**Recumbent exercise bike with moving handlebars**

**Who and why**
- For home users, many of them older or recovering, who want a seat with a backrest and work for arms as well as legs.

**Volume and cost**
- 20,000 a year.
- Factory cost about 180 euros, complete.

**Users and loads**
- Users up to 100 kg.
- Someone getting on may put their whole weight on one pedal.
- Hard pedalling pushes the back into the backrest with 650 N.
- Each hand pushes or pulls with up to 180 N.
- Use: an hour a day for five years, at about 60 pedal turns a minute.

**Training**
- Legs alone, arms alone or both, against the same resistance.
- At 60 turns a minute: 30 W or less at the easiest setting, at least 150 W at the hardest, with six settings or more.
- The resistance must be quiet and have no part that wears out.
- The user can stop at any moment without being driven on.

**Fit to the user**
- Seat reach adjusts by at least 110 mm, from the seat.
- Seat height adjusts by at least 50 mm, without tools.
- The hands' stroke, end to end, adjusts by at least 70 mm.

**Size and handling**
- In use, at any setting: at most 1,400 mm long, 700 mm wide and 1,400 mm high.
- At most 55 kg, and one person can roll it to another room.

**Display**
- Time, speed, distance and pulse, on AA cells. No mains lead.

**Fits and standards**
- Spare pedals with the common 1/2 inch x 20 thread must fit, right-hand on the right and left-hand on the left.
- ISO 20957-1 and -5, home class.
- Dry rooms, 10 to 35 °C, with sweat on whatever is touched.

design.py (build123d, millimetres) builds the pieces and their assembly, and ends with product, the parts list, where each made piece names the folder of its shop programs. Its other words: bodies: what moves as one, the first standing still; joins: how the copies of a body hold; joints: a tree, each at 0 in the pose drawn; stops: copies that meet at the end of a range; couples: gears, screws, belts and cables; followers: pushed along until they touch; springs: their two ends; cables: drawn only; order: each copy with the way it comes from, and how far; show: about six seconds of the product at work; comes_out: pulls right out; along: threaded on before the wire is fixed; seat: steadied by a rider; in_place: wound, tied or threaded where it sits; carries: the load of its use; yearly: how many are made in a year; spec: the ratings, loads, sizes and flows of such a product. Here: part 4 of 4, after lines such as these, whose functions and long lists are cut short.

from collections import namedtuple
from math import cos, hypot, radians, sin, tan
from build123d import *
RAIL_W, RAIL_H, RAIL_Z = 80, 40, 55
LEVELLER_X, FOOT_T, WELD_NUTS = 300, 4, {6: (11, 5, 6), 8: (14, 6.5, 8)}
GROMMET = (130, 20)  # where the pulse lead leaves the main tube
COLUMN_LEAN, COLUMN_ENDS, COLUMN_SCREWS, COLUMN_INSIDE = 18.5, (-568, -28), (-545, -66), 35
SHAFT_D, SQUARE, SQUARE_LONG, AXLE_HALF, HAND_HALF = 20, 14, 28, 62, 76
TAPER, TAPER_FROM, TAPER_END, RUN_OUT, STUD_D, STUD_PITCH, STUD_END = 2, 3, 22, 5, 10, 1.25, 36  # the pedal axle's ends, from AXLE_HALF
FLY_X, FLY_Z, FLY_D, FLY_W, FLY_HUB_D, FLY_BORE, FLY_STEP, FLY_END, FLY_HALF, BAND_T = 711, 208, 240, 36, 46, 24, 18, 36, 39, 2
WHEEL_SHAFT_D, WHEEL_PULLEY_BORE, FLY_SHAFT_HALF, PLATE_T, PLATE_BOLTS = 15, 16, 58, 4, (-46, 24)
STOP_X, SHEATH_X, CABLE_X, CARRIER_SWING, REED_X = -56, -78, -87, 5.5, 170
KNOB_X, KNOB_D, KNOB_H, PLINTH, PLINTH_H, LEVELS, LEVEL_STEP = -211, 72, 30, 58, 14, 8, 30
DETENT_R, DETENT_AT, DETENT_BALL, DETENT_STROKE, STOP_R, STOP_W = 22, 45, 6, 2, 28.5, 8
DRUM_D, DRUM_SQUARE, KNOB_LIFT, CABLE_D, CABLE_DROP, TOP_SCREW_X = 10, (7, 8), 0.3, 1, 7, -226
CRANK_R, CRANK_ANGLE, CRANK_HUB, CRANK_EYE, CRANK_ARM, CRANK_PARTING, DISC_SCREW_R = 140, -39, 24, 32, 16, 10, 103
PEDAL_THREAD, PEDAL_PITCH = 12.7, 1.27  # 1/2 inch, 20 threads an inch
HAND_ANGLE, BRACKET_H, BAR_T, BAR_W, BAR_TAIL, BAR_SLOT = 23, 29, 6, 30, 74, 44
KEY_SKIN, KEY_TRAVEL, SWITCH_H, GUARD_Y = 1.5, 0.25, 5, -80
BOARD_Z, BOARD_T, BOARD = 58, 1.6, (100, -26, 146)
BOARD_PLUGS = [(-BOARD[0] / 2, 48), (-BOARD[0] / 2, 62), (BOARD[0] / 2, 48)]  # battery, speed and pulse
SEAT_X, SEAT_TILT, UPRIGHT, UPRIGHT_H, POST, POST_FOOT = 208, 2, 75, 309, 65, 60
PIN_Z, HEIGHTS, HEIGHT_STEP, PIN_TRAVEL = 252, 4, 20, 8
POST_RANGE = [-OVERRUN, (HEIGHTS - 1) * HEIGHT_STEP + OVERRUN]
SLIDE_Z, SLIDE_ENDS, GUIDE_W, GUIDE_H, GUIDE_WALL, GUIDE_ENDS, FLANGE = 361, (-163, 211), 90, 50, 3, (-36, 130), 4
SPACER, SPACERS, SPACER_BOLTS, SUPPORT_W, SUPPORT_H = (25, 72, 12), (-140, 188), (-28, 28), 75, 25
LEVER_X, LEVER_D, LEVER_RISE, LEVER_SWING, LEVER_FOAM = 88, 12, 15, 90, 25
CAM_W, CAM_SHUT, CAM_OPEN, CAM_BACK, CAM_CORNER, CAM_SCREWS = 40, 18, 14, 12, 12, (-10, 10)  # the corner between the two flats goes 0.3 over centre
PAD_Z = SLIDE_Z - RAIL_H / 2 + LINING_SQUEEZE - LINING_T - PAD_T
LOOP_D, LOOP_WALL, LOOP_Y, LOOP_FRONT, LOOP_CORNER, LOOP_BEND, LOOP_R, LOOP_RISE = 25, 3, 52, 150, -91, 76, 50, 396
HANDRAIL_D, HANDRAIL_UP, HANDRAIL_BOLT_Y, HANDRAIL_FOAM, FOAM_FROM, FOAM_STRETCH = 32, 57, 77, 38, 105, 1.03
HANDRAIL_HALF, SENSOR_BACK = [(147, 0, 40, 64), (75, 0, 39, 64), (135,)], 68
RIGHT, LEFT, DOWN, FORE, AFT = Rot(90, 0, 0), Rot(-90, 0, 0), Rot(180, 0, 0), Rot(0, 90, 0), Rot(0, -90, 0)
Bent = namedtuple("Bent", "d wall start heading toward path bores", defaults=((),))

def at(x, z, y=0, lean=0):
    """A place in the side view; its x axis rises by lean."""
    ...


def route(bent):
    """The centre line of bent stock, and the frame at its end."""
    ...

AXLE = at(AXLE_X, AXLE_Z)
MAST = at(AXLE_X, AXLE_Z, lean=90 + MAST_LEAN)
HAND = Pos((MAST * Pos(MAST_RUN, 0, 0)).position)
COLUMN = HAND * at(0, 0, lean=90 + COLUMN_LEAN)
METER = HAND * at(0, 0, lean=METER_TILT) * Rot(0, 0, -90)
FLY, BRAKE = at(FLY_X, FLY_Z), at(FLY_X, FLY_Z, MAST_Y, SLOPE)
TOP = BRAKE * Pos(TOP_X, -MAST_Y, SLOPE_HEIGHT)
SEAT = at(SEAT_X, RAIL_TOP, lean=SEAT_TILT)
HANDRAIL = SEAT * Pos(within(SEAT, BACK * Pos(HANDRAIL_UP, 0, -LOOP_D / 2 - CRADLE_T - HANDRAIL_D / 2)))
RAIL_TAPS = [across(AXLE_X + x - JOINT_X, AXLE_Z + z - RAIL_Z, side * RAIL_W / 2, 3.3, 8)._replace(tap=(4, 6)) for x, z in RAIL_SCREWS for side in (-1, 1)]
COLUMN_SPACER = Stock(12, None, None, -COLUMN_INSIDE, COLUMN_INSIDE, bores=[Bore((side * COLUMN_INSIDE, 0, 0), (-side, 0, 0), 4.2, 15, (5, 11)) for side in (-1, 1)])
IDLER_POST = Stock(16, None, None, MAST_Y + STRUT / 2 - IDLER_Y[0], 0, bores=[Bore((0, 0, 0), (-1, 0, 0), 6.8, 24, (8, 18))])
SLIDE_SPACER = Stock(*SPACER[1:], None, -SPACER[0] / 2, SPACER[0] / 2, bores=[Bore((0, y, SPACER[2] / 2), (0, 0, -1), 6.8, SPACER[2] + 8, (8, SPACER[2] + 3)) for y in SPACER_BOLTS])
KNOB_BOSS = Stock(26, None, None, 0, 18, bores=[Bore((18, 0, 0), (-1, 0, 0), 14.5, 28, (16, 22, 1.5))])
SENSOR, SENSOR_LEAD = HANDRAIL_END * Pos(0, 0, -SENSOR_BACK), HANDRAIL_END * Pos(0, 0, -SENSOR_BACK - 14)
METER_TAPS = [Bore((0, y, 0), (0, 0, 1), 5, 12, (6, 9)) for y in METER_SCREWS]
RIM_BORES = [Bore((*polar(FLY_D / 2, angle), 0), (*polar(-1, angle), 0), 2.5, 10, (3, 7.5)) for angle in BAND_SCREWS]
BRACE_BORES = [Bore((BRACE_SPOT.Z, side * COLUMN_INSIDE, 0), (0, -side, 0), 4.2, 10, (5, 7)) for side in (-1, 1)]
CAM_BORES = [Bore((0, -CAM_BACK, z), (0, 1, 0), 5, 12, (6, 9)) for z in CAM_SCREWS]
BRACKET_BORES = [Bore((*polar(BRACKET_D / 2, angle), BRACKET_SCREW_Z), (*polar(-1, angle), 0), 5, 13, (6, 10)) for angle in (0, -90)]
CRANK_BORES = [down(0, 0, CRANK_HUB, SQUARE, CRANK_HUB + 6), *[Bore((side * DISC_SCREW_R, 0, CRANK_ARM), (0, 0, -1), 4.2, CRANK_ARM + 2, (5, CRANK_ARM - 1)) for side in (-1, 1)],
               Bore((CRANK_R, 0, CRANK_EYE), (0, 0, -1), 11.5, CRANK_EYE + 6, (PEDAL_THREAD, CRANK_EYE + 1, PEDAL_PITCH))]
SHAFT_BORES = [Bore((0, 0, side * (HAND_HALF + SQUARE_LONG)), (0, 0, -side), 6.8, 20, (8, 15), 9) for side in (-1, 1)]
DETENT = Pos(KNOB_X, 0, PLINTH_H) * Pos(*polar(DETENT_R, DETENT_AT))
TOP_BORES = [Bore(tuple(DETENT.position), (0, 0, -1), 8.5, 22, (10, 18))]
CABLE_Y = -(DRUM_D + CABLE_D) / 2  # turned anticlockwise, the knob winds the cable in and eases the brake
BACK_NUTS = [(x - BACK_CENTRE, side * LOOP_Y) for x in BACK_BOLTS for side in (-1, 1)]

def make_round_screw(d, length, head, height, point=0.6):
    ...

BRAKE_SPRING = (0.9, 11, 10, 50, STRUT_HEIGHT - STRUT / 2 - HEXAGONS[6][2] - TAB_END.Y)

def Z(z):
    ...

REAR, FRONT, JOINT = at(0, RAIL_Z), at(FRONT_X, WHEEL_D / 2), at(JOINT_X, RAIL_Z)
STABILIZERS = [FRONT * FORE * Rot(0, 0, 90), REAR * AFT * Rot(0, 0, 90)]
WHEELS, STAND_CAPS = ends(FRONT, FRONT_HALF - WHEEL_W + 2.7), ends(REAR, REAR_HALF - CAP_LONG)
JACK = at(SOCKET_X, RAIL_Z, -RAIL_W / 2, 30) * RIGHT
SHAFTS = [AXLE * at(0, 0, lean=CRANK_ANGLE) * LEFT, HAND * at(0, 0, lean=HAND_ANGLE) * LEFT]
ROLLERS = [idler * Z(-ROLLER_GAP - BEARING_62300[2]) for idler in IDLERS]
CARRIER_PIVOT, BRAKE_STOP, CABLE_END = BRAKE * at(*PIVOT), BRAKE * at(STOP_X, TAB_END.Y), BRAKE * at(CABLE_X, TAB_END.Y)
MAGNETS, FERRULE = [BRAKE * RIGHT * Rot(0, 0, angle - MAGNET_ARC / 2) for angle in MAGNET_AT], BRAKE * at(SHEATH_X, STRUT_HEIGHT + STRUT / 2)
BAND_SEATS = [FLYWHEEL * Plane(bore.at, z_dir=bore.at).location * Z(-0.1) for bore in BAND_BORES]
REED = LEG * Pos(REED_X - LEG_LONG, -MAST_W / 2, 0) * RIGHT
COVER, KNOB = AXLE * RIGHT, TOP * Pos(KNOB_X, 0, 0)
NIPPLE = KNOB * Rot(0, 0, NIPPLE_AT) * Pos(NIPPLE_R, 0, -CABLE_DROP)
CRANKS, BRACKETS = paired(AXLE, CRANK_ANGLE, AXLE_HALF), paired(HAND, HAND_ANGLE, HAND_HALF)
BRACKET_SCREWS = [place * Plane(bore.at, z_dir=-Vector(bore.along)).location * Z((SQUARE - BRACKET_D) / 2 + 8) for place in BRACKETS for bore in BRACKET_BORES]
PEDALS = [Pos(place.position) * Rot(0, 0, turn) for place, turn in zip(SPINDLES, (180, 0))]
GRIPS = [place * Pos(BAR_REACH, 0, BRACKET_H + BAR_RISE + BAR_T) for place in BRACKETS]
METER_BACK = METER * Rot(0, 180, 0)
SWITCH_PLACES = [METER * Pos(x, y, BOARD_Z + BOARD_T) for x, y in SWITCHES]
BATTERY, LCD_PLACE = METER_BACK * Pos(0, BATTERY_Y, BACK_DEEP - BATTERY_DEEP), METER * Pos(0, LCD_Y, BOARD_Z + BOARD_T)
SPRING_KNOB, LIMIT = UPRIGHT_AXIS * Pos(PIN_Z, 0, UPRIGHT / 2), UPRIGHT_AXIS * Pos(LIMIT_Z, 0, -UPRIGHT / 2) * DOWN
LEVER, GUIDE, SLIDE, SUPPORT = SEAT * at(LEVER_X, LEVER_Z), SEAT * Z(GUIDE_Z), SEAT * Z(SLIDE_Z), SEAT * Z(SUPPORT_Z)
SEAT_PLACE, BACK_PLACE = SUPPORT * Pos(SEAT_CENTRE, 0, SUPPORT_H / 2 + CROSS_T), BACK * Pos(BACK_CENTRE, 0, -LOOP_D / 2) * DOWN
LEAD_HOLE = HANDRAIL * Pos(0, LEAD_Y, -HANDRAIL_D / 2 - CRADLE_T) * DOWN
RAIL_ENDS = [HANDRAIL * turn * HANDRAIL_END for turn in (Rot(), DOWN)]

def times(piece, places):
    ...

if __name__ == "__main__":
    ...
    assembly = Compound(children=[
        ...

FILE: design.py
        *times(make_round_screw(8, 40, 14, 4.4), [BACK_PLACE * Pos(*spot, -LOOP_D) * DOWN for spot in BACK_NUTS]),  # Back bolt
    ])


# The product
def made(material, finish, *names, **more):
    return {name: {"folder": name.lower().replace(" ", "_"), "material": material, "finish": finish, **more} for name in names}


def bought(what, *names, **more):
    return {name: {"bought": what, **more} for name in names}


def thread(male, d, pitch, start, end):
    return [{"male": male, "d": d, "pitch": pitch, "from": [0, 0, start], "to": [0, 0, end]}]


def tapped(bores):
    return [{"male": False, "d": b.tap[0], "pitch": b.tap[2] if len(b.tap) > 2 else {3: 0.5, 4: 0.7, 5: 0.8, 6: 1, 8: 1.25, 10: 1.5}[b.tap[0]], "from": list(b.at), "to": list(Vector(b.at) + Vector(b.along) * b.tap[1])} for b in bores if b.tap]


def n(names, *numbers):
    """The copies with these numbers of each piece in a list."""
    return [f"{name}-{k}" for name in names.split(", ") for k in numbers or [1]]


def joined(how, host, *copies):
    return [[copy, host, how] for copy in copies]


def spot(place):
    return list(place.position)


def way(place):
    return list(place.z_axis.direction)


def put(copies, source, travel=60, **more):
    """A step of assembly; a place as source means: along its z axis."""
    return {"put": copies, "from": way(source) if isinstance(source, Location) else source, "travel": travel, **more}


def group(name, first, steps, source, travel, **more):
    return [{"group": name, "steps": [{"put": first}, *steps]}, put(["@" + name], source, travel, **more)]


def hinge(name, on, place, axis=(0, 1, 0), **more):
    return {"name": name, "type": "hinge", "on": on, "moves": name, "at": spot(place), "axis": list(axis), **more}

def slide(name, on, place, span, **more):
    return {"name": name, "type": "slide", "on": on, "moves": name, "at": spot(place), "axis": way(place), "range": span, **more}


def lead(body, place):
    return [body, spot(place), way(place)]


STEEL, STRONG, PAINT, ZINC, BLACK, GREY, DARK = "mild steel S235", "structural steel S355", "#3a3d42 paint", "zinc steel", "black plastic", "#b9bdc2 plastic", "#55595f plastic"
BOUGHT_STEEL, BOUGHT_PLASTIC = {"material": "mild steel S235", "finish": ZINC}, {"material": "polyethylene", "finish": BLACK}
SIDES, OUT, UP = ("right", "left"), ([0, -1, 0], [0, 1, 0]), [0, 0, 1]
ALL = (1, 2, 3, 4)
BRAKE_MAGNETS = n("Brake magnet", *range(1, len(MAGNETS) + 1))
COLUMN_UP = COLUMN * FORE
COIL = Plane((134, -80, 405), z_dir=(48, 8, -165)).location
COIL_TURNS, COIL_PITCH, COIL_R = 15, 11, 8.5
PLUGS = [METER * Pos(x, y, BOARD_Z + BOARD_T + 2) * (FORE if x < 0 else AFT) for x, y in BOARD_PLUGS]
HANDRAIL_LINE = route(Bent(0, 0, (0, 0, 0), (0, -1, 0), (1, 0, 0), HANDRAIL_HALF))[0]
SENSOR_WAY = [Plane(HANDRAIL_LINE @ t, z_dir=-(HANDRAIL_LINE % t)).location for t in (0.75, 0.6, 0.45, 0.3)]
COIL_POINTS = [lead("seat", COIL * Z(k * COIL_PITCH / 4) * Rot(0, 0, 90 * k) * Pos(COIL_R, 0, 0) * Rot(-78, 0, 0)) for k in range(4 * COIL_TURNS + 1)]

product = {
    "name": "Recumbent exercise bike with hand cranks",
    "yearly": 20000,
    "pieces": {
        **made(STEEL, PAINT, "Main tube", threads=tapped(RAIL_TAPS)),
        **made(STEEL, PAINT, "Saddle", "Foot plate", "Stiffener", "Leg", "Mast", "Strut", "Axle boss", "Head boss", "Carrier lug", "Cover lug", "Rear tube", "Spigot", "Front stabilizer",
               "Rear stabilizer", "Seat upright", "Seat post", "Guide tube", "Lever lug", "Support tube", "Seat loop", "Cross plate", "Wheel plate", "Handrail"),
        **made(STRONG, PAINT, "Cradle"),
        **made(STEEL, PAINT, "Column spacer", threads=tapped(COLUMN_SPACER.bores)),
        **made(STEEL, PAINT, "Column brace", threads=tapped(BRACE_BORES)),

        **made(STEEL, PAINT, "Slide spacer", threads=tapped(SLIDE_SPACER.bores)),
        **made(STEEL, PAINT, "Knob boss", threads=tapped(KNOB_BOSS.bores)),
        **made(STEEL, PAINT, "Meter plate", threads=tapped(METER_TAPS)),
        **made(STEEL, PAINT, "Idler post", threads=tapped(IDLER_POST.bores)),
        **made(STEEL, ZINC, "Slide tube", "Idler slide", "Magnet carrier", "Pivot tube", "Lock pad", "Meter frame", "Pedal weight"),
        **made("steel C45", ZINC, "Seat lever"),  # bright drawn bar
        **made("sintered steel", ZINC, "Cam block", threads=tapped(CAM_BORES)),
        **made(STRONG, "chrome", "Hand crank"),
        **made("cold-heading steel C10C", "chrome", "Grip pin"),
        **made("alloy steel 42CrMo4", "blackened steel", "Pedal axle",  # the shafts are cut from quenched and tempered bar
               threads=[one for side in (-1, 1) for one in thread(True, STUD_D, STUD_PITCH, side * (AXLE_HALF + CRANK_HUB), side * (AXLE_HALF + STUD_END))]),
        **made("alloy steel 42CrMo4", "blackened steel", "Hand shaft", threads=tapped(SHAFT_BORES)),
        **made("alloy steel 42CrMo4", "blackened steel", "Wheel shaft", threads=thread(True, 12, 1.75, -FLY_SHAFT_HALF, -FLY_HALF - 1) + thread(True, 12, 1.75, FLY_HALF + 1, FLY_SHAFT_HALF)),
        **made("steel C45", "blackened steel", "Right crank", "Left crank", threads=tapped(CRANK_BORES)),  # the left crank and spindle have left-hand threads
        **made("bolt steel 23MnB4", "blackened steel", "Right spindle", "Left spindle", threads=thread(True, PEDAL_THREAD, PEDAL_PITCH, -14, -1.3)),
        **made("sintered steel", ZINC, "Crank bracket", threads=tapped(BRACKET_BORES)),
        **made("sintered steel", "blackened steel", "Bearing cup"),
        **made("free-cutting steel 11SMnPb30", "blackened steel", "Wheel pulley"),
        **made("aluminium A380", "aluminium", "Drive pulley", "Upper pulley"),
        **made("cast iron", "black paint", "Flywheel", threads=tapped(RIM_BORES)),
        **made("aluminium 1050-H14", "aluminium", "Brake band"),
        **made("aluminium 6063-T6", "anodised aluminium", "Upright"),
        **made("spring steel", "spring steel", "Brake spring"),
        **made("ABS", GREY, "Right cover", "Left cover", "Meter front", "Meter back", "Battery door"),
        **made("ABS", DARK, "Crank cover"),
        **made("silicone", DARK, "Key"),
        **made("ABS", DARK, "Top cover", threads=tapped(TOP_BORES)),
        **made("ABS", BLACK, "Grip sleeve"),
        **made("PC", BLACK, "Knob cap"),
        **made("HDPE", BLACK, "Stand cap", "End cap", "Transport wheel", "Post cap"),
        **made("PP", BLACK, "Pedal"),
        **made("acetal (POM)", BLACK, "Tension knob", "Cable drum", "Guide bush", "Post glide"),
        **made("PA6", BLACK, "Grip bush"),
        **made("rubber EPDM", "black rubber", "Strap"),
        **made("rubber NR", "black rubber", "Lock lining", "Lock cushion"),  # 70 and 40 Shore A
        **made("foam", "black foam", "Grip foam", "Handle knob", "Lever foam", "Handrail foam", "Seat foam", "Back foam"),
        **made("plywood", "black paint", "Seat board", "Back board"),
        **made("fabric", "#26272a plastic", "Seat cover", "Back cover"),  # vinyl-coated
        **made("PC", "clear", "Lens"),
        **made("FR4", "green", "Board"),
        **bought("ISO4762 M8x50", "Joint bolt"), **bought("ISO4762 M8x16", "Under bolt"), **bought("ISO4762 M8x12", "Slide bolt"), **bought("ISO4762 M6x16", "Limit bolt"), **bought("ISO7380 M8x40", "Back bolt"),
        **bought("ISO4017 M8x100", "Plate bolt"), **bought("ISO4017 M8x50", "Carrier bolt"),
        **bought("ISO4017 M8x20", "Seat bolt"), **bought("ISO4017 M6x80", "Gap bolt"), **bought("ISO7380 M10x40", "Roller bolt"),
        **bought("ISO10642 M3x8", "Band screw"), **bought("ISO4035 M4", "Cable nut"), **bought("ISO10511 M4", "Cable lock nut"), **bought("ISO4026 M6x8", "Bracket screw"),
        **bought("dog point set screw M6 x 10, ISO 4028, 45H", "Cam screw", material="hardened steel", finish="blackened steel", threads=thread(True, 6, 1, 0, -7)),
        **bought("ISO7040 M8", "Joint nut", "Stabilizer nut", "Plate nut", "Carrier nut", "Seat nut", "Handrail nut"),
        **bought("ISO7040 M10", "Roller nut"), **bought("ISO7040 M6", "Gap lock nut"), **bought("ISO4032 M6", "Gap nut"),
        **bought("ISO4035 M8", "Foot nut"), **bought("ISO7089 M8", "Clamp washer"), **bought("DIN6799 8", "Pedal clip"),
        **bought("ISO10642 M5x12", "Upright screw"), **bought("ISO7045 M5x12", "Disc screw"), **bought("ISO7045 M4x10", "Rail screw"), **bought("ISO7380 M6x12", "Meter screw"),
        **bought("TAPPING 4.2x19", "Cover screw", "Shell screw"), **bought("TAPPING 4.2x13", "Top screw", "Cap screw", "Pedal screw"), **bought("TAPPING 3.5x9.5", "Sensor screw"), **bought("TAPPING 3.5x13", "Knob screw"),

        **bought("ISO7045 M3x8", "Door screw"), **bought("INSERT M3x6", "Door insert"), **bought("TAPPING 2.9x8", "Board screw"), **bought("CELL AA", "Cell"), **bought("MAGNET 10x2", "Speed magnet"),
        **bought("BEARING 6004", "Shaft bearing outer", "Shaft bearing inner"), **bought("BEARING 6001", "Wheel bearing outer", "Wheel bearing inner"),
        **bought("ball bearing 62300-2RS, 10 x 35 x 17", "Idler roller", "Idler inner", material="bearing steel 100Cr6", finish="steel"),
        **bought("roller clutch with bearings HFL2530 on inner ring IR 20 x 25 x 30, 66 Nm", "Freewheel", material="bearing steel 100Cr6", finish="steel", grams=85),  # drawn engaged, as one ring
        **bought("cup square bolt M8 x 90, ISO 8678, class 8.8", "Stabilizer bolt", **BOUGHT_STEEL, threads=thread(True, 8, 1.25, -90, -68)),
        **bought("cup square bolt M8 x 50, ISO 8678, class 8.8", "Handrail bolt", **BOUGHT_STEEL, threads=thread(True, 8, 1.25, -50, -28)),
        **bought("serrated hex flange bolt M8 x 20, class 8.8, DIN 6921", "Idler bolt", **BOUGHT_STEEL, threads=thread(True, 8, 1.25, -2.5, -20)),
        **bought("serrated flange nut M10x1.25, class 10, DIN 6923", "Crank nut", **BOUGHT_STEEL, threads=thread(False, STUD_D, STUD_PITCH, 0, STUD_D)),
        **bought("serrated flange nut M12, class 8, DIN 6923", "Wheel nut", **BOUGHT_STEEL, threads=thread(False, 12, 1.75, 0, 12)),
        **bought("hexagon weld nut M8, DIN 929", "Foot weld nut", "Joint weld nut", "Idler weld nut", material=STEEL, finish=PAINT, threads=thread(False, 8, 1.25, 0, WELD_NUTS[8][1])),
        **bought("hexagon weld nut M6, DIN 929", "Limit weld nut", material=STEEL, finish=PAINT, threads=thread(False, 6, 1, 0, WELD_NUTS[6][1])),
        **bought("weld stud M8 x 16, ISO 13918", "Seat stud", material=STEEL, finish="copper plated steel", threads=thread(True, 8, 1.25, 2, 16)),
        **bought("tee nut M8 x 11, steel", "Tee nut", **BOUGHT_STEEL, threads=thread(False, 8, 1.25, -9.5, 1.5)),
        **bought("shaft circlip DIN 471 20 x 1.2, groove 19 x 1.3", "Shaft circlip", material="spring steel", finish="blackened steel", flexible=True),
        **bought("shaft circlip DIN 471 12 x 1, groove 11.5 x 1.1", "Grip circlip", material="spring steel", finish="blackened steel", flexible=True),
        **bought("parallel key DIN6885 A 6 x 6 x 45", "Axle key", material="steel C45", finish="steel"),
        **bought("parallel key DIN6885 A 6 x 6 x 25", "Hand key", material="steel C45", finish="steel"),
        **bought("shim ring DIN 988 12 x 18 x 1", "Wheel shim", **BOUGHT_STEEL),
        **bought("support ring DIN 988 20 x 28 x 2", "Pulley ring", material="spring steel", finish="steel"),
        **bought("steel spacer sleeve 10.2 x 17 x 3.5", "Roller spacer", **BOUGHT_STEEL),
        **bought("flanged steel spacer sleeve 5.5 x 7 x 3, flange 10 x 1", "Disc sleeve", **BOUGHT_STEEL),
        **bought("spring lock washer M6, DIN 127 B, 6.1 x 11.8 x 1.6", "Meter lock washer", material="spring steel", finish=ZINC),
        **bought("steel spacer sleeve 8.4 x 14 x 27", "Joint sleeve", material=STEEL, finish=PAINT), **bought("steel spacer sleeve 8.4 x 13.8 x 80", "Plate sleeve", material=STEEL, finish=PAINT),
        **bought("threaded end M4 x 25 of a sheathed steel cable of 1", "Cable end", **BOUGHT_STEEL, threads=thread(True, 4, 0.7, -16, 9)),
        **bought("barrel nipple 4 x 6 of a sheathed steel cable of 1", "Cable nipple", material="zinc", finish="zinc"),
        **bought("stepped ferrule 7, nose 4.8, of a sheathed steel cable of 1", "Cable ferrule", **BOUGHT_STEEL),
        **bought("nylon spacer sleeve 12.4 x 18 x 24.5", "Lever sleeve", material="PA6", finish=BLACK),
        **bought("V-ribbed belt 6 PJ 1915", "Long belt", material="rubber", finish="black rubber"), **bought("V-ribbed belt 5 PJ 1105", "Short belt", material="rubber", finish="black rubber"),
        **bought("ferrite arc magnet 31 x 28 x 10, Y30, north or south inside", "Brake magnet", material="ferrite", finish="dark grey", grams=43),
        **bought("ball plunger M10 x 19, slot, steel, 20 to 40 N", "Detent body", material="mild steel", finish="blackened steel", threads=thread(True, 10, 1.5, -19, 0)),
        **bought("ball plunger M10 x 19, slot, steel, 20 to 40 N", "Detent ball", material="hardened steel", finish="steel"),
        **bought("index plunger M16x1.5, pin 10, travel 8, knob 50", "Spring knob body", **BOUGHT_STEEL, threads=thread(True, 16, 1.5, 0, 18)),
        **bought("index plunger M16x1.5, pin 10, travel 8, knob 50", "Spring knob", material="steel pin with a pa6 knob", finish=BLACK, grams=70),
        **bought("fluted knob 34 with steel stud M8 x 20", "Clamp knob", material="steel stud in a pa6 knob", finish=BLACK, grams=25, threads=thread(True, 8, 1.25, -20, 0)),
        **bought("adjusting foot, stud M8 x 20, base 40, 21 high, for 200 kg", "Levelling foot", material="steel stud in a pa6 base", finish=BLACK, grams=25, threads=thread(True, 8, 1.25, 21, 41)),
        **bought("tube end plug 80 x 40", "Slide plug", **BOUGHT_PLASTIC), **bought("tube end plug 75 x 25", "Support plug", **BOUGHT_PLASTIC),
        **bought("tube end plug dia. 25", "Loop plug", **BOUGHT_PLASTIC), **bought("tube end plug dia. 32", "Handrail plug", **BOUGHT_PLASTIC),
        **bought("hand pulse sensor for 32 tube", "Pulse sensor", material="ABS", finish=BLACK), **bought("hand pulse sensor for 32 tube", "Pulse plate", material="stainless steel 304", finish="stainless steel"),
        **bought("audio jack socket 3.5 mm, mono, snap-in, panel 3", "Jack socket", material="PA6", finish=BLACK), **bought("angled jack plug 3.5 mm on a coiled lead", "Jack plug", material="PVC", finish=BLACK),
        **bought("rubber grommet, hole 12, bore 8, panel 2", "Grommet", material="rubber", finish="black rubber"),
        **bought("long rubber grommet, hole 6, bore 4, panel 7.5", "Lead grommet", material="rubber", finish="black rubber"),
        **bought("reed speed sensor, body 8 x 49, with lead", "Reed switch", material="PA6", finish=BLACK),
        **bought("segment LCD glass, 14 pins at 2.54, 86 x 46", "LCD", material="glass", finish="#8f9c88 glass"),
        **bought("double-sided foam tape 76 x 30 x 1.6", "LCD tape", material="foam", finish="black foam"),
        **bought("sealed SMD key switch 6 x 6, 5 high, 12 V 50 mA", "Switch", "Switch button", material="PA6", finish=BLACK),
        **bought("battery holder 2 x AA, 58 x 32 x 15.5, leads, 3 V", "Battery holder", material="ABS", finish=BLACK),
    },
    "bodies": {
        "frame": ["Main tube-1"],
        "pedals": n("Pedal axle, Axle key, Pulley ring, Drive pulley, Speed magnet, Right crank, Left crank, Right spindle, Left spindle") + n("Shaft bearing inner, Shaft circlip, Crank nut, Crank cover, Pedal clip", 1, 2) + n("Disc sleeve, Disc screw", *ALL),
        "hands": n("Hand shaft, Hand key, Upper pulley") + n("Shaft bearing inner, Shaft circlip", 3, 4) + n("Crank bracket, Clamp washer", 1, 2) + n("Pulley ring", 2) + n("Bracket screw", *ALL),
        "flywheel": n("Flywheel, Freewheel, Wheel pulley, Brake band") + n("Wheel bearing outer, Band screw", 1, 2),
        "carrier": n("Magnet carrier, Pivot tube, Cable end, Cable nut, Cable lock nut") + BRAKE_MAGNETS,
        "tension": n("Tension knob, Cable drum, Cable nipple, Knob screw, Knob cap"), "detent": n("Detent ball"), "spring knob": n("Spring knob"),
        "long roller": n("Idler roller", 1), "short roller": n("Idler roller", 2), **{f"button {k}": n("Switch button", k) for k in (*ALL, 5)},
        "post": n("Seat post, Post glide, Guide tube") + n("Guide bush, Lever lug", 1, 2), "pad": n("Lock pad", 1, 2) + n("Lock lining, Lock cushion"),
        "lever": n("Cam block, Seat lever, Lever foam") + n("Cam screw, Lever sleeve", 1, 2),
        "seat": n("Slide tube, Support tube, Seat loop, Cradle, Handrail, Lead grommet, Seat board, Seat foam, Seat cover, Back board, Back foam, Back cover") + n("Tee nut", *range(1, 9))
        + n("Slide spacer, Slide plug, Support plug, Loop plug, Cross plate, Handrail bolt, Handrail nut, Handrail foam, Handrail plug, Pulse sensor, Sensor screw", 1, 2)
        + n("Slide bolt, Seat stud, Seat nut, Seat bolt, Back bolt, Pulse plate", *ALL),
        **{f"{side} {body}": copies for k, side in enumerate(SIDES, 1) for body, copies in {
            "pedal": n("Pedal, Strap, Pedal weight", k) + n("Pedal screw", 2 * k - 1, 2 * k), "clamp": n("Clamp knob", k), "arm": n("Hand crank, Grip pin, Grip circlip", k), "wheel": n("Transport wheel", k),
            "grip": n("Grip sleeve, Grip foam, Handle knob", k) + n("Grip bush", 2 * k - 1, 2 * k)}.items()},
    },
    "joins": [  # MIG welds; nuts are projection welded and studs arc welded. Machine screws that stay in, and have no lock nut or lock washer, come with a nylon patch
        *joined("weld", "Main tube-1", *n("Saddle, Foot plate, Stiffener"), "Wheel plate-2", *n("Plate sleeve", 1, 2)), *joined("weld", "Strut-1", "Stiffener-1", *n("Idler post", 1, 2)),
        *joined("weld", "Mast-1", "Stiffener-2", *n("Strut, Axle boss, Head boss, Meter plate, Cover lug, Column spacer, Column brace")),
        *joined("weld", "Leg-1", "Foot plate-1", "Stiffener-2", "Cover lug-2", *n("Carrier lug", 1, 2)), *joined("weld", "Wheel plate-2", *n("Idler weld nut", 1, 2)),
        *joined("weld", "Rear tube-1", "Saddle-2", *n("Spigot, Seat upright, Foot weld nut")), *joined("weld", "Spigot-1", "Joint weld nut-1", *n("Joint sleeve", 1, 2)),
        *joined("weld", "Seat upright-1", *n("Knob boss, Limit weld nut")),
        *joined("weld", "Guide tube-1", "Seat post-1", *n("Lever lug", 1, 2)), *joined("weld", "Support tube-1", *n("Slide spacer", 1, 2), *n("Seat stud", *ALL)),
        *joined("weld", "Seat loop-1", "Cradle-1", *n("Cross plate", 1, 2)), ["Pivot tube-1", "Magnet carrier-1", "weld"],
        *joined("press", "Axle boss-1", *n("Bearing cup", 1, 2)), *joined("press", "Head boss-1", *n("Bearing cup", 3, 4)), *[[f"Shaft bearing outer-{k}", f"Bearing cup-{k}", "press"] for k in ALL],
        *joined("press", "Flywheel-1", "Wheel bearing outer-1", "Freewheel-1"), *joined("press", "Wheel pulley-1", "Wheel bearing outer-2", "Freewheel-1"),
        *joined("snap", "Front stabilizer-1", *n("End cap", 1, 2)), *joined("snap", "Guide tube-1", *n("Guide bush", 1, 2)),
        ["Post cap-1", "Seat upright-1", "snap"], ["Post glide-1", "Seat post-1", "snap"], ["Jack socket-1", "Rear tube-1", "snap"],
        *[join for tube in ("Slide", "Support") for join in joined("press", f"{tube} tube-1", *n(f"{tube} plug", 1, 2))],  # the plugs' ribs grip the tubes
        *joined("press", "Seat loop-1", *n("Loop plug", 1, 2)), *joined("press", "Handrail-1", *n("Handrail plug, Handrail foam", 1, 2)), ["Lever foam-1", "Seat lever-1", "press"],
        *joined("press", "Seat board-1", *n("Tee nut", *ALL)), *joined("press", "Back board-1", *n("Tee nut", 5, 6, 7, 8)),  # by their prongs
        *joined("press", "Meter back-1", *n("Door insert", 1, 2)),  # pressed in hot
        ["Jack plug-1", "Jack socket-1", "press"],  # the socket's contact spring holds it
        *joined("glue", "Magnet carrier-1", *BRAKE_MAGNETS), ["Brake band-1", "Flywheel-1", "glue"], ["Speed magnet-1", "Drive pulley-1", "glue"], ["Reed switch-1", "Leg-1", "glue"],
        *[[f"Pulse plate-{k}", f"Pulse sensor-{(k + 1) // 2}", "glue"] for k in ALL],  # the plates come fixed in the bought sensor
        ["Lock lining-1", "Lock pad-1", "glue"], *joined("glue", "Lock cushion-1", *n("Lock pad", 1, 2)), *joined("glue", "LCD tape-1", "Board-1", "LCD-1"),
        ["Knob cap-1", "Tension knob-1", "snap"], ["Lens-1", "Meter front-1", "glue"], ["Battery holder-1", "Meter back-1", "glue"], *joined("solder", "Board-1", "LCD-1", *n("Switch", *ALL, 5)),
        *joined("glue", "Seat board-1", *n("Seat foam, Seat cover")), *joined("glue", "Back board-1", *n("Back foam, Back cover")),  # the covers are also turned under and stapled
        *[join for k in (1, 2) for join in ([f"Grip pin-{k}", f"Hand crank-{k}", "weld"], [f"Grip foam-{k}", f"Grip sleeve-{k}", "press"],
                                            *joined("glue", f"Grip sleeve-{k}", f"Handle knob-{k}", *n("Grip bush", 2 * k - 1, 2 * k)))],
    ],
    "joints": [
        hinge("pedals", "frame", AXLE), hinge("hands", "frame", HAND), hinge("flywheel", "frame", FLY),
        hinge("tension", "frame", KNOB, way(KNOB), range=[0, (LEVELS - 1) * LEVEL_STEP], holds_by=["Detent ball-1", "Tension knob-1"]),
        slide("detent", "frame", TOP * DETENT * DOWN, [0, DETENT_STROKE]),
        hinge("carrier", "frame", CARRIER_PIVOT, range=[0, CARRIER_SWING]),
        *[slide(f"button {k}", "frame", place * Z(3) * DOWN, [0, KEY_TRAVEL]) for k, place in enumerate(SWITCH_PLACES, 1)],
        slide("spring knob", "frame", SPRING_KNOB, [0, PIN_TRAVEL]),
        slide("post", "frame", SEAT * Z(UPRIGHT_H), POST_RANGE, after={"spring knob": PIN_TRAVEL}, holds_by=["Spring knob-1", "Seat post-1"]),
        hinge("lever", "post", LEVER, (0, -1, 0), range=[0, LEVER_SWING], holds_by=["Cam block-1", "Lock pad-2"]),
        slide("pad", "post", SEAT * at(LEVER_X, PAD_Z) * DOWN, [-0.4, CAM_SHUT - CAM_OPEN]),
        slide("seat", "post", SLIDE * FORE, [GUIDE_ENDS[1] + FLANGE - SPACERS[1] + SPACER[0] / 2, GUIDE_ENDS[0] - FLANGE - SPACERS[0] - SPACER[0] / 2],
              after={"lever": LEVER_SWING}, holds_by=["Lock lining-1", "Slide tube-1"]),
        *[joint for k, side in enumerate(SIDES) for joint in (
            hinge(f"{side} pedal", "pedals", PEDALS[k], holds_by="load"), hinge(f"{side} wheel", "frame", WHEELS[k]),
            {"name": f"{side} clamp", "type": "screw", "on": "hands", "moves": f"{side} clamp", "at": spot(BRACKETS[k]), "axis": OUT[k], "pitch": 1.25, "range": [0, 10 * 360], "comes_out": True},
            slide(f"{side} arm", "hands", BRACKETS[k] * Z(BRACKET_H) * FORE, [0, BAR_SLOT], after={f"{side} clamp": 360}, holds_by=[f"Clamp washer-{k + 1}", f"Hand crank-{k + 1}"]),
            hinge(f"{side} grip", f"{side} arm", GRIPS[k]))],
        hinge("long roller", "frame", ROLLERS[0]), hinge("short roller", "frame", ROLLERS[1]),
    ],
    "stops": [
        {"joint": "tension", "at": 0, "between": ["Tension knob-1", "Top cover-1"]}, {"joint": "carrier", "at": 0, "between": ["Magnet carrier-1", "Gap bolt-1"]},
        {"joint": "lever", "at": LEVER_SWING, "between": ["Cam block-1", "Lock pad-2"]},
        *[{"joint": "post", "at": end, "between": ["Seat post-1", "Limit bolt-1"]} for end in POST_RANGE],
    ],
    "couples": [
        {"follows": "hands", "drive": "pedals", "between": ["Upper pulley-1", "Drive pulley-1"], "belt": "Long belt-1"},
        {"follows": "flywheel", "drive": "pedals", "between": ["Wheel pulley-1", "Drive pulley-1"], "belt": "Short belt-1"},
        {"follows": "carrier", "drive": "tension", "ratio": CARRIER_SWING / ((LEVELS - 1) * LEVEL_STEP), "cable": True},
    ],
    "followers": [{"joint": "detent", "between": ["Detent ball-1", "Tension knob-1"], "toward": -1}, {"joint": "pad", "between": ["Lock pad-2", "Cam block-1"], "toward": 1}],
    "springs": [
        {"copy": "Brake spring-1", "from": ["carrier", spot(BRAKE_STOP)], "to": ["frame", spot(BRAKE_STOP * Z(BRAKE_SPRING[4]))]},
    ],

    "cables": [
        {"d": CABLE_D, "finish": "steel", "through": [  # brake cable; its sheath of 5 runs from the fork to the ferrule
            lead("tension", NIPPLE * Rot(0, 0, 38) * AFT), lead("frame", KNOB * Pos(0, CABLE_Y - 0.05, -CABLE_DROP) * AFT), lead("frame", KNOB * Pos(-44, CABLE_Y, -CABLE_DROP) * AFT),
            lead("frame", BRAKE * at(SHEATH_X + 30, 227) * AFT), lead("frame", FERRULE * Z(10) * DOWN), lead("frame", FERRULE * Z(-3) * DOWN), lead("carrier", CABLE_END * Z(9) * DOWN)]},
        *[{"d": 2, "finish": "black rubber", "through": [  # from each pulse sensor through the handrail to the coiled lead
            lead("seat", HANDRAIL * Pos(SENSOR_LEAD.position.X, side * SENSOR_LEAD.position.Y, HANDRAIL_FOAM / 2) * DOWN), *[lead("seat", HANDRAIL * turn * place) for place in SENSOR_WAY],
            *[lead("seat", HANDRAIL * Pos(-8, y, 0) * RIGHT) for y in (HANDRAIL_BOLT_Y, -HANDRAIL_BOLT_Y) if side < 0], lead("seat", LEAD_HOLE * Z(-12))]} for side, turn in ((1, Rot()), (-1, DOWN))],
        {"d": 4, "finish": "black rubber", "through": [  # coiled pulse lead, knotted inside the handrail; this and the next three have two cores each
            lead("seat", LEAD_HOLE * Z(-12)), lead("seat", LEAD_HOLE * Z(4)), *COIL_POINTS, ["frame", [280, -58, 110], [0.3, 0, -1]], lead("frame", JACK * Pos(26, 0, 14.5) * AFT)]},
        {"d": 3, "finish": "black rubber", "through": [  # pulse lead through the base and up the column
            lead("frame", JACK * Z(-16) * DOWN), *[lead("frame", JOINT * Pos(x, 10, 0) * FORE) for x in (-140, 90)], lead("frame", JOINT * Pos(*GROMMET, RAIL_H / 2)), lead("frame", BRAKE * Pos(-100, 25, 170) * FORE),
            lead("frame", BRAKE * Pos(205, 22, 204) * FORE), lead("frame", COLUMN * Pos(COLUMN_ENDS[0], 0, 62) * FORE), lead("frame", COLUMN * Pos(-45, 0, 64) * FORE),
            lead("frame", METER * Pos(30, -58, 28) * FORE), lead("frame", METER * Pos(46, -28, 34) * LEFT), lead("frame", METER * Pos(62, 32, 53) * LEFT), lead("frame", PLUGS[2])]},
        {"d": 3, "finish": "black rubber", "through": [  # speed lead
            lead("frame", REED * Z(2)), lead("frame", MAST * Pos(0, -50, 45) * FORE), lead("frame", MAST * Pos(150, -45, 52) * FORE), lead("frame", COLUMN * Pos(COLUMN_ENDS[0], -15, 52) * FORE),
            lead("frame", COLUMN * Pos(-35, -15, 52) * FORE), lead("frame", METER * Pos(40, -32, 26) * LEFT), lead("frame", METER * Pos(38, 10, 48) * LEFT), lead("frame", METER * Pos(-30, 62, 49) * AFT),
            lead("frame", METER * Pos(-60, 62, 54)), lead("frame", PLUGS[1])]},
        {"d": 2, "finish": "red rubber", "through": [lead("frame", BATTERY * Pos(29.2, 0, 1) * DOWN), lead("frame", METER * Pos(-40, 96, 25) * RIGHT), lead("frame", METER * Pos(-60, 70, 45) * RIGHT), lead("frame", PLUGS[0])]},  # battery pair
    ],
    "order": [
        {"put": ["Main tube-1"]}, put(["Saddle-1"], [1, 0, 0]), put(n("Foot plate, Stiffener"), UP), put(["Leg-1"], UP), put(["Stiffener-2"], UP), put(["Mast-1"], UP), put(["Strut-1"], OUT[1]),
        put(n("Axle boss, Head boss, Column spacer") + n("Plate sleeve", 1, 2), OUT[0], 100), put(["Column brace-1"], MAST, 40), put(["Meter plate-1"], METER), put(["Carrier lug-1"], OUT[0]),
        put(["Carrier lug-2", *n("Cover lug, Idler post", 1, 2)], OUT[1]), *group("wheel plate", ["Wheel plate-2"], [put(n("Idler weld nut", 1, 2), OUT[0], 20)], OUT[1], 60),
        *group("rear frame", ["Rear tube-1"], [
            put(["Saddle-2"], [-1, 0, 0]), *group("spigot", ["Spigot-1"], [put(n("Joint sleeve", 1, 2), [1, 0, 0], 80), put(["Joint weld nut-1"], [1, 0, 0], 30)], [1, 0, 0], 100),
            put(["Seat upright-1"], UP), put(["Knob boss-1"], SPRING_KNOB), put(["Limit weld nut-1"], LIMIT), put(["Foot weld nut-1"], DOWN),
            put(["Jack socket-1"], JACK), *group("foot", ["Levelling foot-1"], [put(["Foot nut-1"], UP)], DOWN, 40)], [-1, 0, 0], 100),
        put(n("Joint bolt", 1, 2), UP), put(n("Joint nut", 1, 2) + n("Under bolt"), DOWN),
        *[step for k, end in ((0, "Front"), (1, "Rear")) for step in (
            put([f"{end} stabilizer-1"], STABILIZERS[k], 90), put(n("Stabilizer bolt", 2 * k + 1, 2 * k + 2), STABILIZERS[k], 100), put(n("Stabilizer nut", 2 * k + 1, 2 * k + 2), STABILIZERS[k] * DOWN, 20))],
        *[put(n(names, k + 1), OUT[k], 70) for k in (0, 1) for names in ("Stand cap, Transport wheel", "End cap")], put(n("Cap screw", 1, 2), DOWN, 30),
        *[put(n(names, k + 1), OUT[k % 2], 30) for k in range(4) for names in ("Bearing cup", "Shaft bearing outer, Shaft bearing inner")],
        put(["Grommet-1"], UP, 10), put(["Reed switch-1"], OUT[0]),
        *group("axle", ["Pedal axle-1"], [put(["Pulley ring-1"], OUT[1], 100), put(["Axle key-1"], SHAFTS[0] * FORE, 10)], OUT[1], 170),

        *group("pulley", ["Drive pulley-1"], [put(["Speed magnet-1"], OUT[0], 10)], OUT[1], 100), put(["Shaft circlip-1"], OUT[0]), put(["Shaft circlip-2"], OUT[1]),
        *[{"put": n(f"{belt} belt"), "in_place": "wound"} for belt in ("Long", "Short")],  # the endless belts are looped on slack, the long one over the head boss
        *group("carrier", ["Magnet carrier-1"], [put(["Pivot tube-1"], BRAKE * FORE), *[put([copy], place * AFT, 20) for copy, place in zip(BRAKE_MAGNETS, MAGNETS)]], BRAKE * AFT, 30),
        put(["Carrier bolt-1"], OUT[0]), put(["Carrier nut-1"], OUT[1], 20), put(["Gap nut-1"], OUT[0], 30), put(["Brake spring-1"], OUT[0], 30),
        put(["Gap bolt-1"], BRAKE * DOWN, 100), put(["Gap lock nut-1"], BRAKE, 20),
        put(["Cable nut-1"], OUT[0], 20), {"put": ["Cable end-1"], "path": [list(BRAKE.z_axis.direction * 18), list(BRAKE.x_axis.direction * (SHEATH_X - CABLE_X)), list(BRAKE.z_axis.direction * 70)]},
        put(["Cable lock nut-1"], BRAKE * DOWN, 16), put(["Cable ferrule-1"], BRAKE, 20),
        *group("flywheel", ["Flywheel-1"], [put(["Brake band-1"], OUT[0]), *[put(n("Band screw", k + 1), BAND_SEATS[k], 20) for k in (0, 1)],
                                            put(["Freewheel-1"], OUT[1], 40), put(["Wheel pulley-1"], OUT[1], 40), put(["Wheel shaft-1"], OUT[0], 120),
                                            *[put(n(names, k + 1), OUT[k], 40) for k in (0, 1) for names in ("Wheel bearing outer, Wheel bearing inner", "Wheel shim")]], OUT[0], 120),
        put(["Wheel plate-1"], OUT[0], 30), put(n("Plate bolt", 1, 2) + n("Wheel nut"), OUT[0], 110), put(n("Plate nut", 1, 2) + n("Wheel nut", 2), OUT[1], 30),
        *[step for k in (0, 1) for step in (put(n("Upright", k + 1), OUT[k]), put(n("Upright screw", 2 * k + 1, 2 * k + 2), OUT[k], 30))],
        *group("top", ["Top cover-1"], [put(n("Detent body, Detent ball"), TOP * DOWN, 30), put(["Cable drum-1"], TOP * DOWN, 40), put(["Cable nipple-1"], TOP * DOWN, 10)], COLUMN_UP, 720),
        put(["Top screw-1"], TOP, 80), *[put(n(name), TOP, 40) for name in ("Tension knob", "Knob screw", "Knob cap")],
        *group("hand shaft", ["Hand shaft-1"], [put(["Pulley ring-2"], OUT[1], 110), put(["Hand key-1"], SHAFTS[1] * FORE, 10), put(["Upper pulley-1"], OUT[1], 110), put(["Shaft circlip-4"], OUT[1], 80)], OUT[1], 200),
        put(["Shaft circlip-3"], OUT[0], 80),
        *[step for k in (1, 2) for step in (
            *group(f"idler {k}", n("Roller bolt", k), [put(n(names, k), OUT[1], 45) for names in ("Idler roller, Idler inner", "Roller spacer", "Idler slide", "Roller nut")], OUT[1], 60),
            put(n("Idler bolt", 2 * k - 1, 2 * k), OUT[1], 30))],
        put(["Left cover-1"], OUT[1], 120), put(["Right cover-1"], OUT[0], 120), put(n("Cover screw", *ALL) + n("Rail screw", 1, 2), OUT[0], 100), put(n("Rail screw", 3, 4), OUT[1]),
        put(["Meter frame-1"], METER, 20), *[put(n(name, 1, 2), METER, 20) for name in ("Meter lock washer", "Meter screw")],
        *group("meter", ["Meter front-1"], [
            put(["Lens-1"], METER), put(["Key-1"], METER_BACK, 90), *group("board", ["Board-1"], [put(["LCD tape-1", *n("Switch, Switch button", *ALL, 5)], METER, 10), put(["LCD-1"], METER, 10)], METER_BACK, 80),
            put(n("Board screw", *ALL, 5, 6), METER_BACK, 80)], METER, 100),
        *group("meter back", ["Meter back-1"], [put(n("Door insert", 1, 2), METER_BACK, 10), put(["Battery holder-1"], METER_BACK, 30)], METER_BACK, 120),
        put(n("Shell screw", *ALL), METER_BACK, 130), *[put(copies, METER_BACK, 30) for copies in (n("Cell", 1), n("Cell", 2), n("Battery door"), n("Door screw", 1, 2))],
        *[step for k, side in enumerate(("Right", "Left")) for step in (
            put(n(f"{side} crank"), OUT[k]), put(n("Crank nut", k + 1), OUT[k]), put(n("Crank cover", k + 1), OUT[k]), *[put(n(name, 2 * k + 1, 2 * k + 2), OUT[k], 40) for name in ("Disc sleeve", "Disc screw")],
            *group(f"{side} pedal", n("Pedal", k + 1), [{"put": n("Strap", k + 1), "in_place": "threaded"}, put(n(f"{side} spindle"), OUT[1 - k], 120), put(n("Pedal clip", k + 1), DOWN, 20),
                                                             put(n("Pedal weight", k + 1), DOWN, 30), put(n("Pedal screw", 2 * k + 1, 2 * k + 2), DOWN, 30)], OUT[k], 30),  # the strap is bent and buttoned on
            put(n("Crank bracket", k + 1), OUT[k]), *[put(n("Bracket screw", i + 1), BRACKET_SCREWS[i], 10) for i in (2 * k, 2 * k + 1)],
            *group(f"{side} hand crank", n("Hand crank", k + 1), [
                put(n("Grip pin", k + 1), OUT[1 - k], 150),
                *group(f"{side} grip", n("Grip sleeve", k + 1), [put(n("Grip foam", k + 1), OUT[k], 140), put(n("Grip bush", 2 * k + 1), OUT[1 - k], 20), put(n("Grip bush", 2 * k + 2), OUT[k], 20)], OUT[k], 150),
                put(n("Grip circlip", k + 1), OUT[k], 20), put(n("Handle knob", k + 1), OUT[k], 40)], OUT[k], 30),
            put(n("Clamp washer", k + 1), OUT[k], 20), put(n("Clamp knob", k + 1), OUT[k], 40))],
        *group("post", ["Seat post-1"], [
            put(["Guide tube-1"], SEAT), *[put(n("Lever lug", k + 1), OUT[k]) for k in (0, 1)], put(["Guide bush-1"], SEAT * AFT, 30), put(["Guide bush-2"], SEAT * FORE, 30),
            put(["Post cap-1"], SEAT * DOWN, 270), put(["Post glide-1"], SEAT * DOWN, 30), put(["Slide tube-1"], SEAT * FORE, 320),
            *group("pad", ["Lock pad-2"], [put(n(name), SEAT, 10) for name in ("Lock cushion", "Lock pad", "Lock lining")], SEAT * DOWN, 60), put(["Cam block-1"], SEAT * DOWN), put(n("Lever sleeve", 1, 2), SEAT * DOWN),
            *group("lever", ["Seat lever-1"], [{"put": ["Lever foam-1"], "along": "Seat lever-1"}], OUT[0], 120), put(n("Cam screw", 1, 2), SEAT * DOWN, 30),
            *group("support", ["Support tube-1"], [put(n("Slide spacer", 1, 2), SEAT * DOWN, 20), put(n("Seat stud", *ALL), SEAT, 30)], SEAT, 30), put(n("Slide bolt", *ALL), SEAT * DOWN),
            put(n("Slide plug, Support plug", 1), SEAT * AFT, 20), put(n("Slide plug, Support plug", 2), SEAT * FORE, 20)], SEAT, 270),
        put(["Limit bolt-1"], LIMIT, 30), put(n("Spring knob body, Spring knob"), SPRING_KNOB, 40),
        *group("seat frame", ["Seat loop-1"], [put(n("Cross plate", 1, 2), SEAT), put(["Cradle-1"], BACK_PLACE, 30), put(n("Loop plug", 1, 2), SEAT * FORE, 20)], SEAT, 60),
        put(n("Seat nut", *ALL), SEAT, 30),
        *group("handrail", ["Handrail-1"], [step for k in (0, 1) for step in (
            {"put": n("Handrail foam", k + 1), "along": "Handrail-1"}, put(n("Handrail plug", k + 1), RAIL_ENDS[k], 20),
            put(n("Pulse sensor", k + 1) + n("Pulse plate", 2 * k + 1, 2 * k + 2), SEAT, 30), put(n("Sensor screw", k + 1), SEAT * DOWN))], SEAT, 50),
        put(n("Handrail bolt", 1, 2), SEAT), put(n("Handrail nut", 1, 2) + n("Lead grommet"), SEAT * DOWN, 20),
        *[step for k, (name, place) in enumerate((("Seat", SEAT_PLACE), ("Back", BACK_PLACE))) for step in (
            *group(f"{name} cushion", n(f"{name} board"), [put(n("Tee nut", *[4 * k + i for i in ALL]), place, 20), put(n(f"{name} foam"), place, 30), put(n(f"{name} cover"), place, 80)], place, 40),
            put(n(f"{name} bolt", *ALL), place * DOWN, 45))],
        put(["Jack plug-1"], JACK, 20),
    ],
    "show": [
        {"move": {"lever": LEVER_SWING}, "seconds": 0.4}, {"move": {"seat": 60}, "seconds": 0.7}, {"move": {"lever": 0}, "seconds": 0.4},
        {"move": {"tension": 4 * LEVEL_STEP}, "seconds": 0.7},
        {"move": {"pedals": 1080, "right pedal": -1080, "left pedal": -1080, "right grip": -1030, "left grip": -1030}, "seconds": 4, "steady": True},
    ],
    "carries": [{"on": ["Seat board-1"], "newtons": 1110}],
    "seat": "Seat cover-1",
    "spec": {"size": [1260, 600, 1235], "grams": 52000, "volts": 3, "loads": [
        {"on": "Pedal-1", "newtons": 750, "way": [1, 0, 0]}, {"on": "Grip sleeve-1", "newtons": 200, "way": [0, 0, -1]}, {"on": "Back board-1", "newtons": 750, "way": [-1, 0, 0]}]},
}
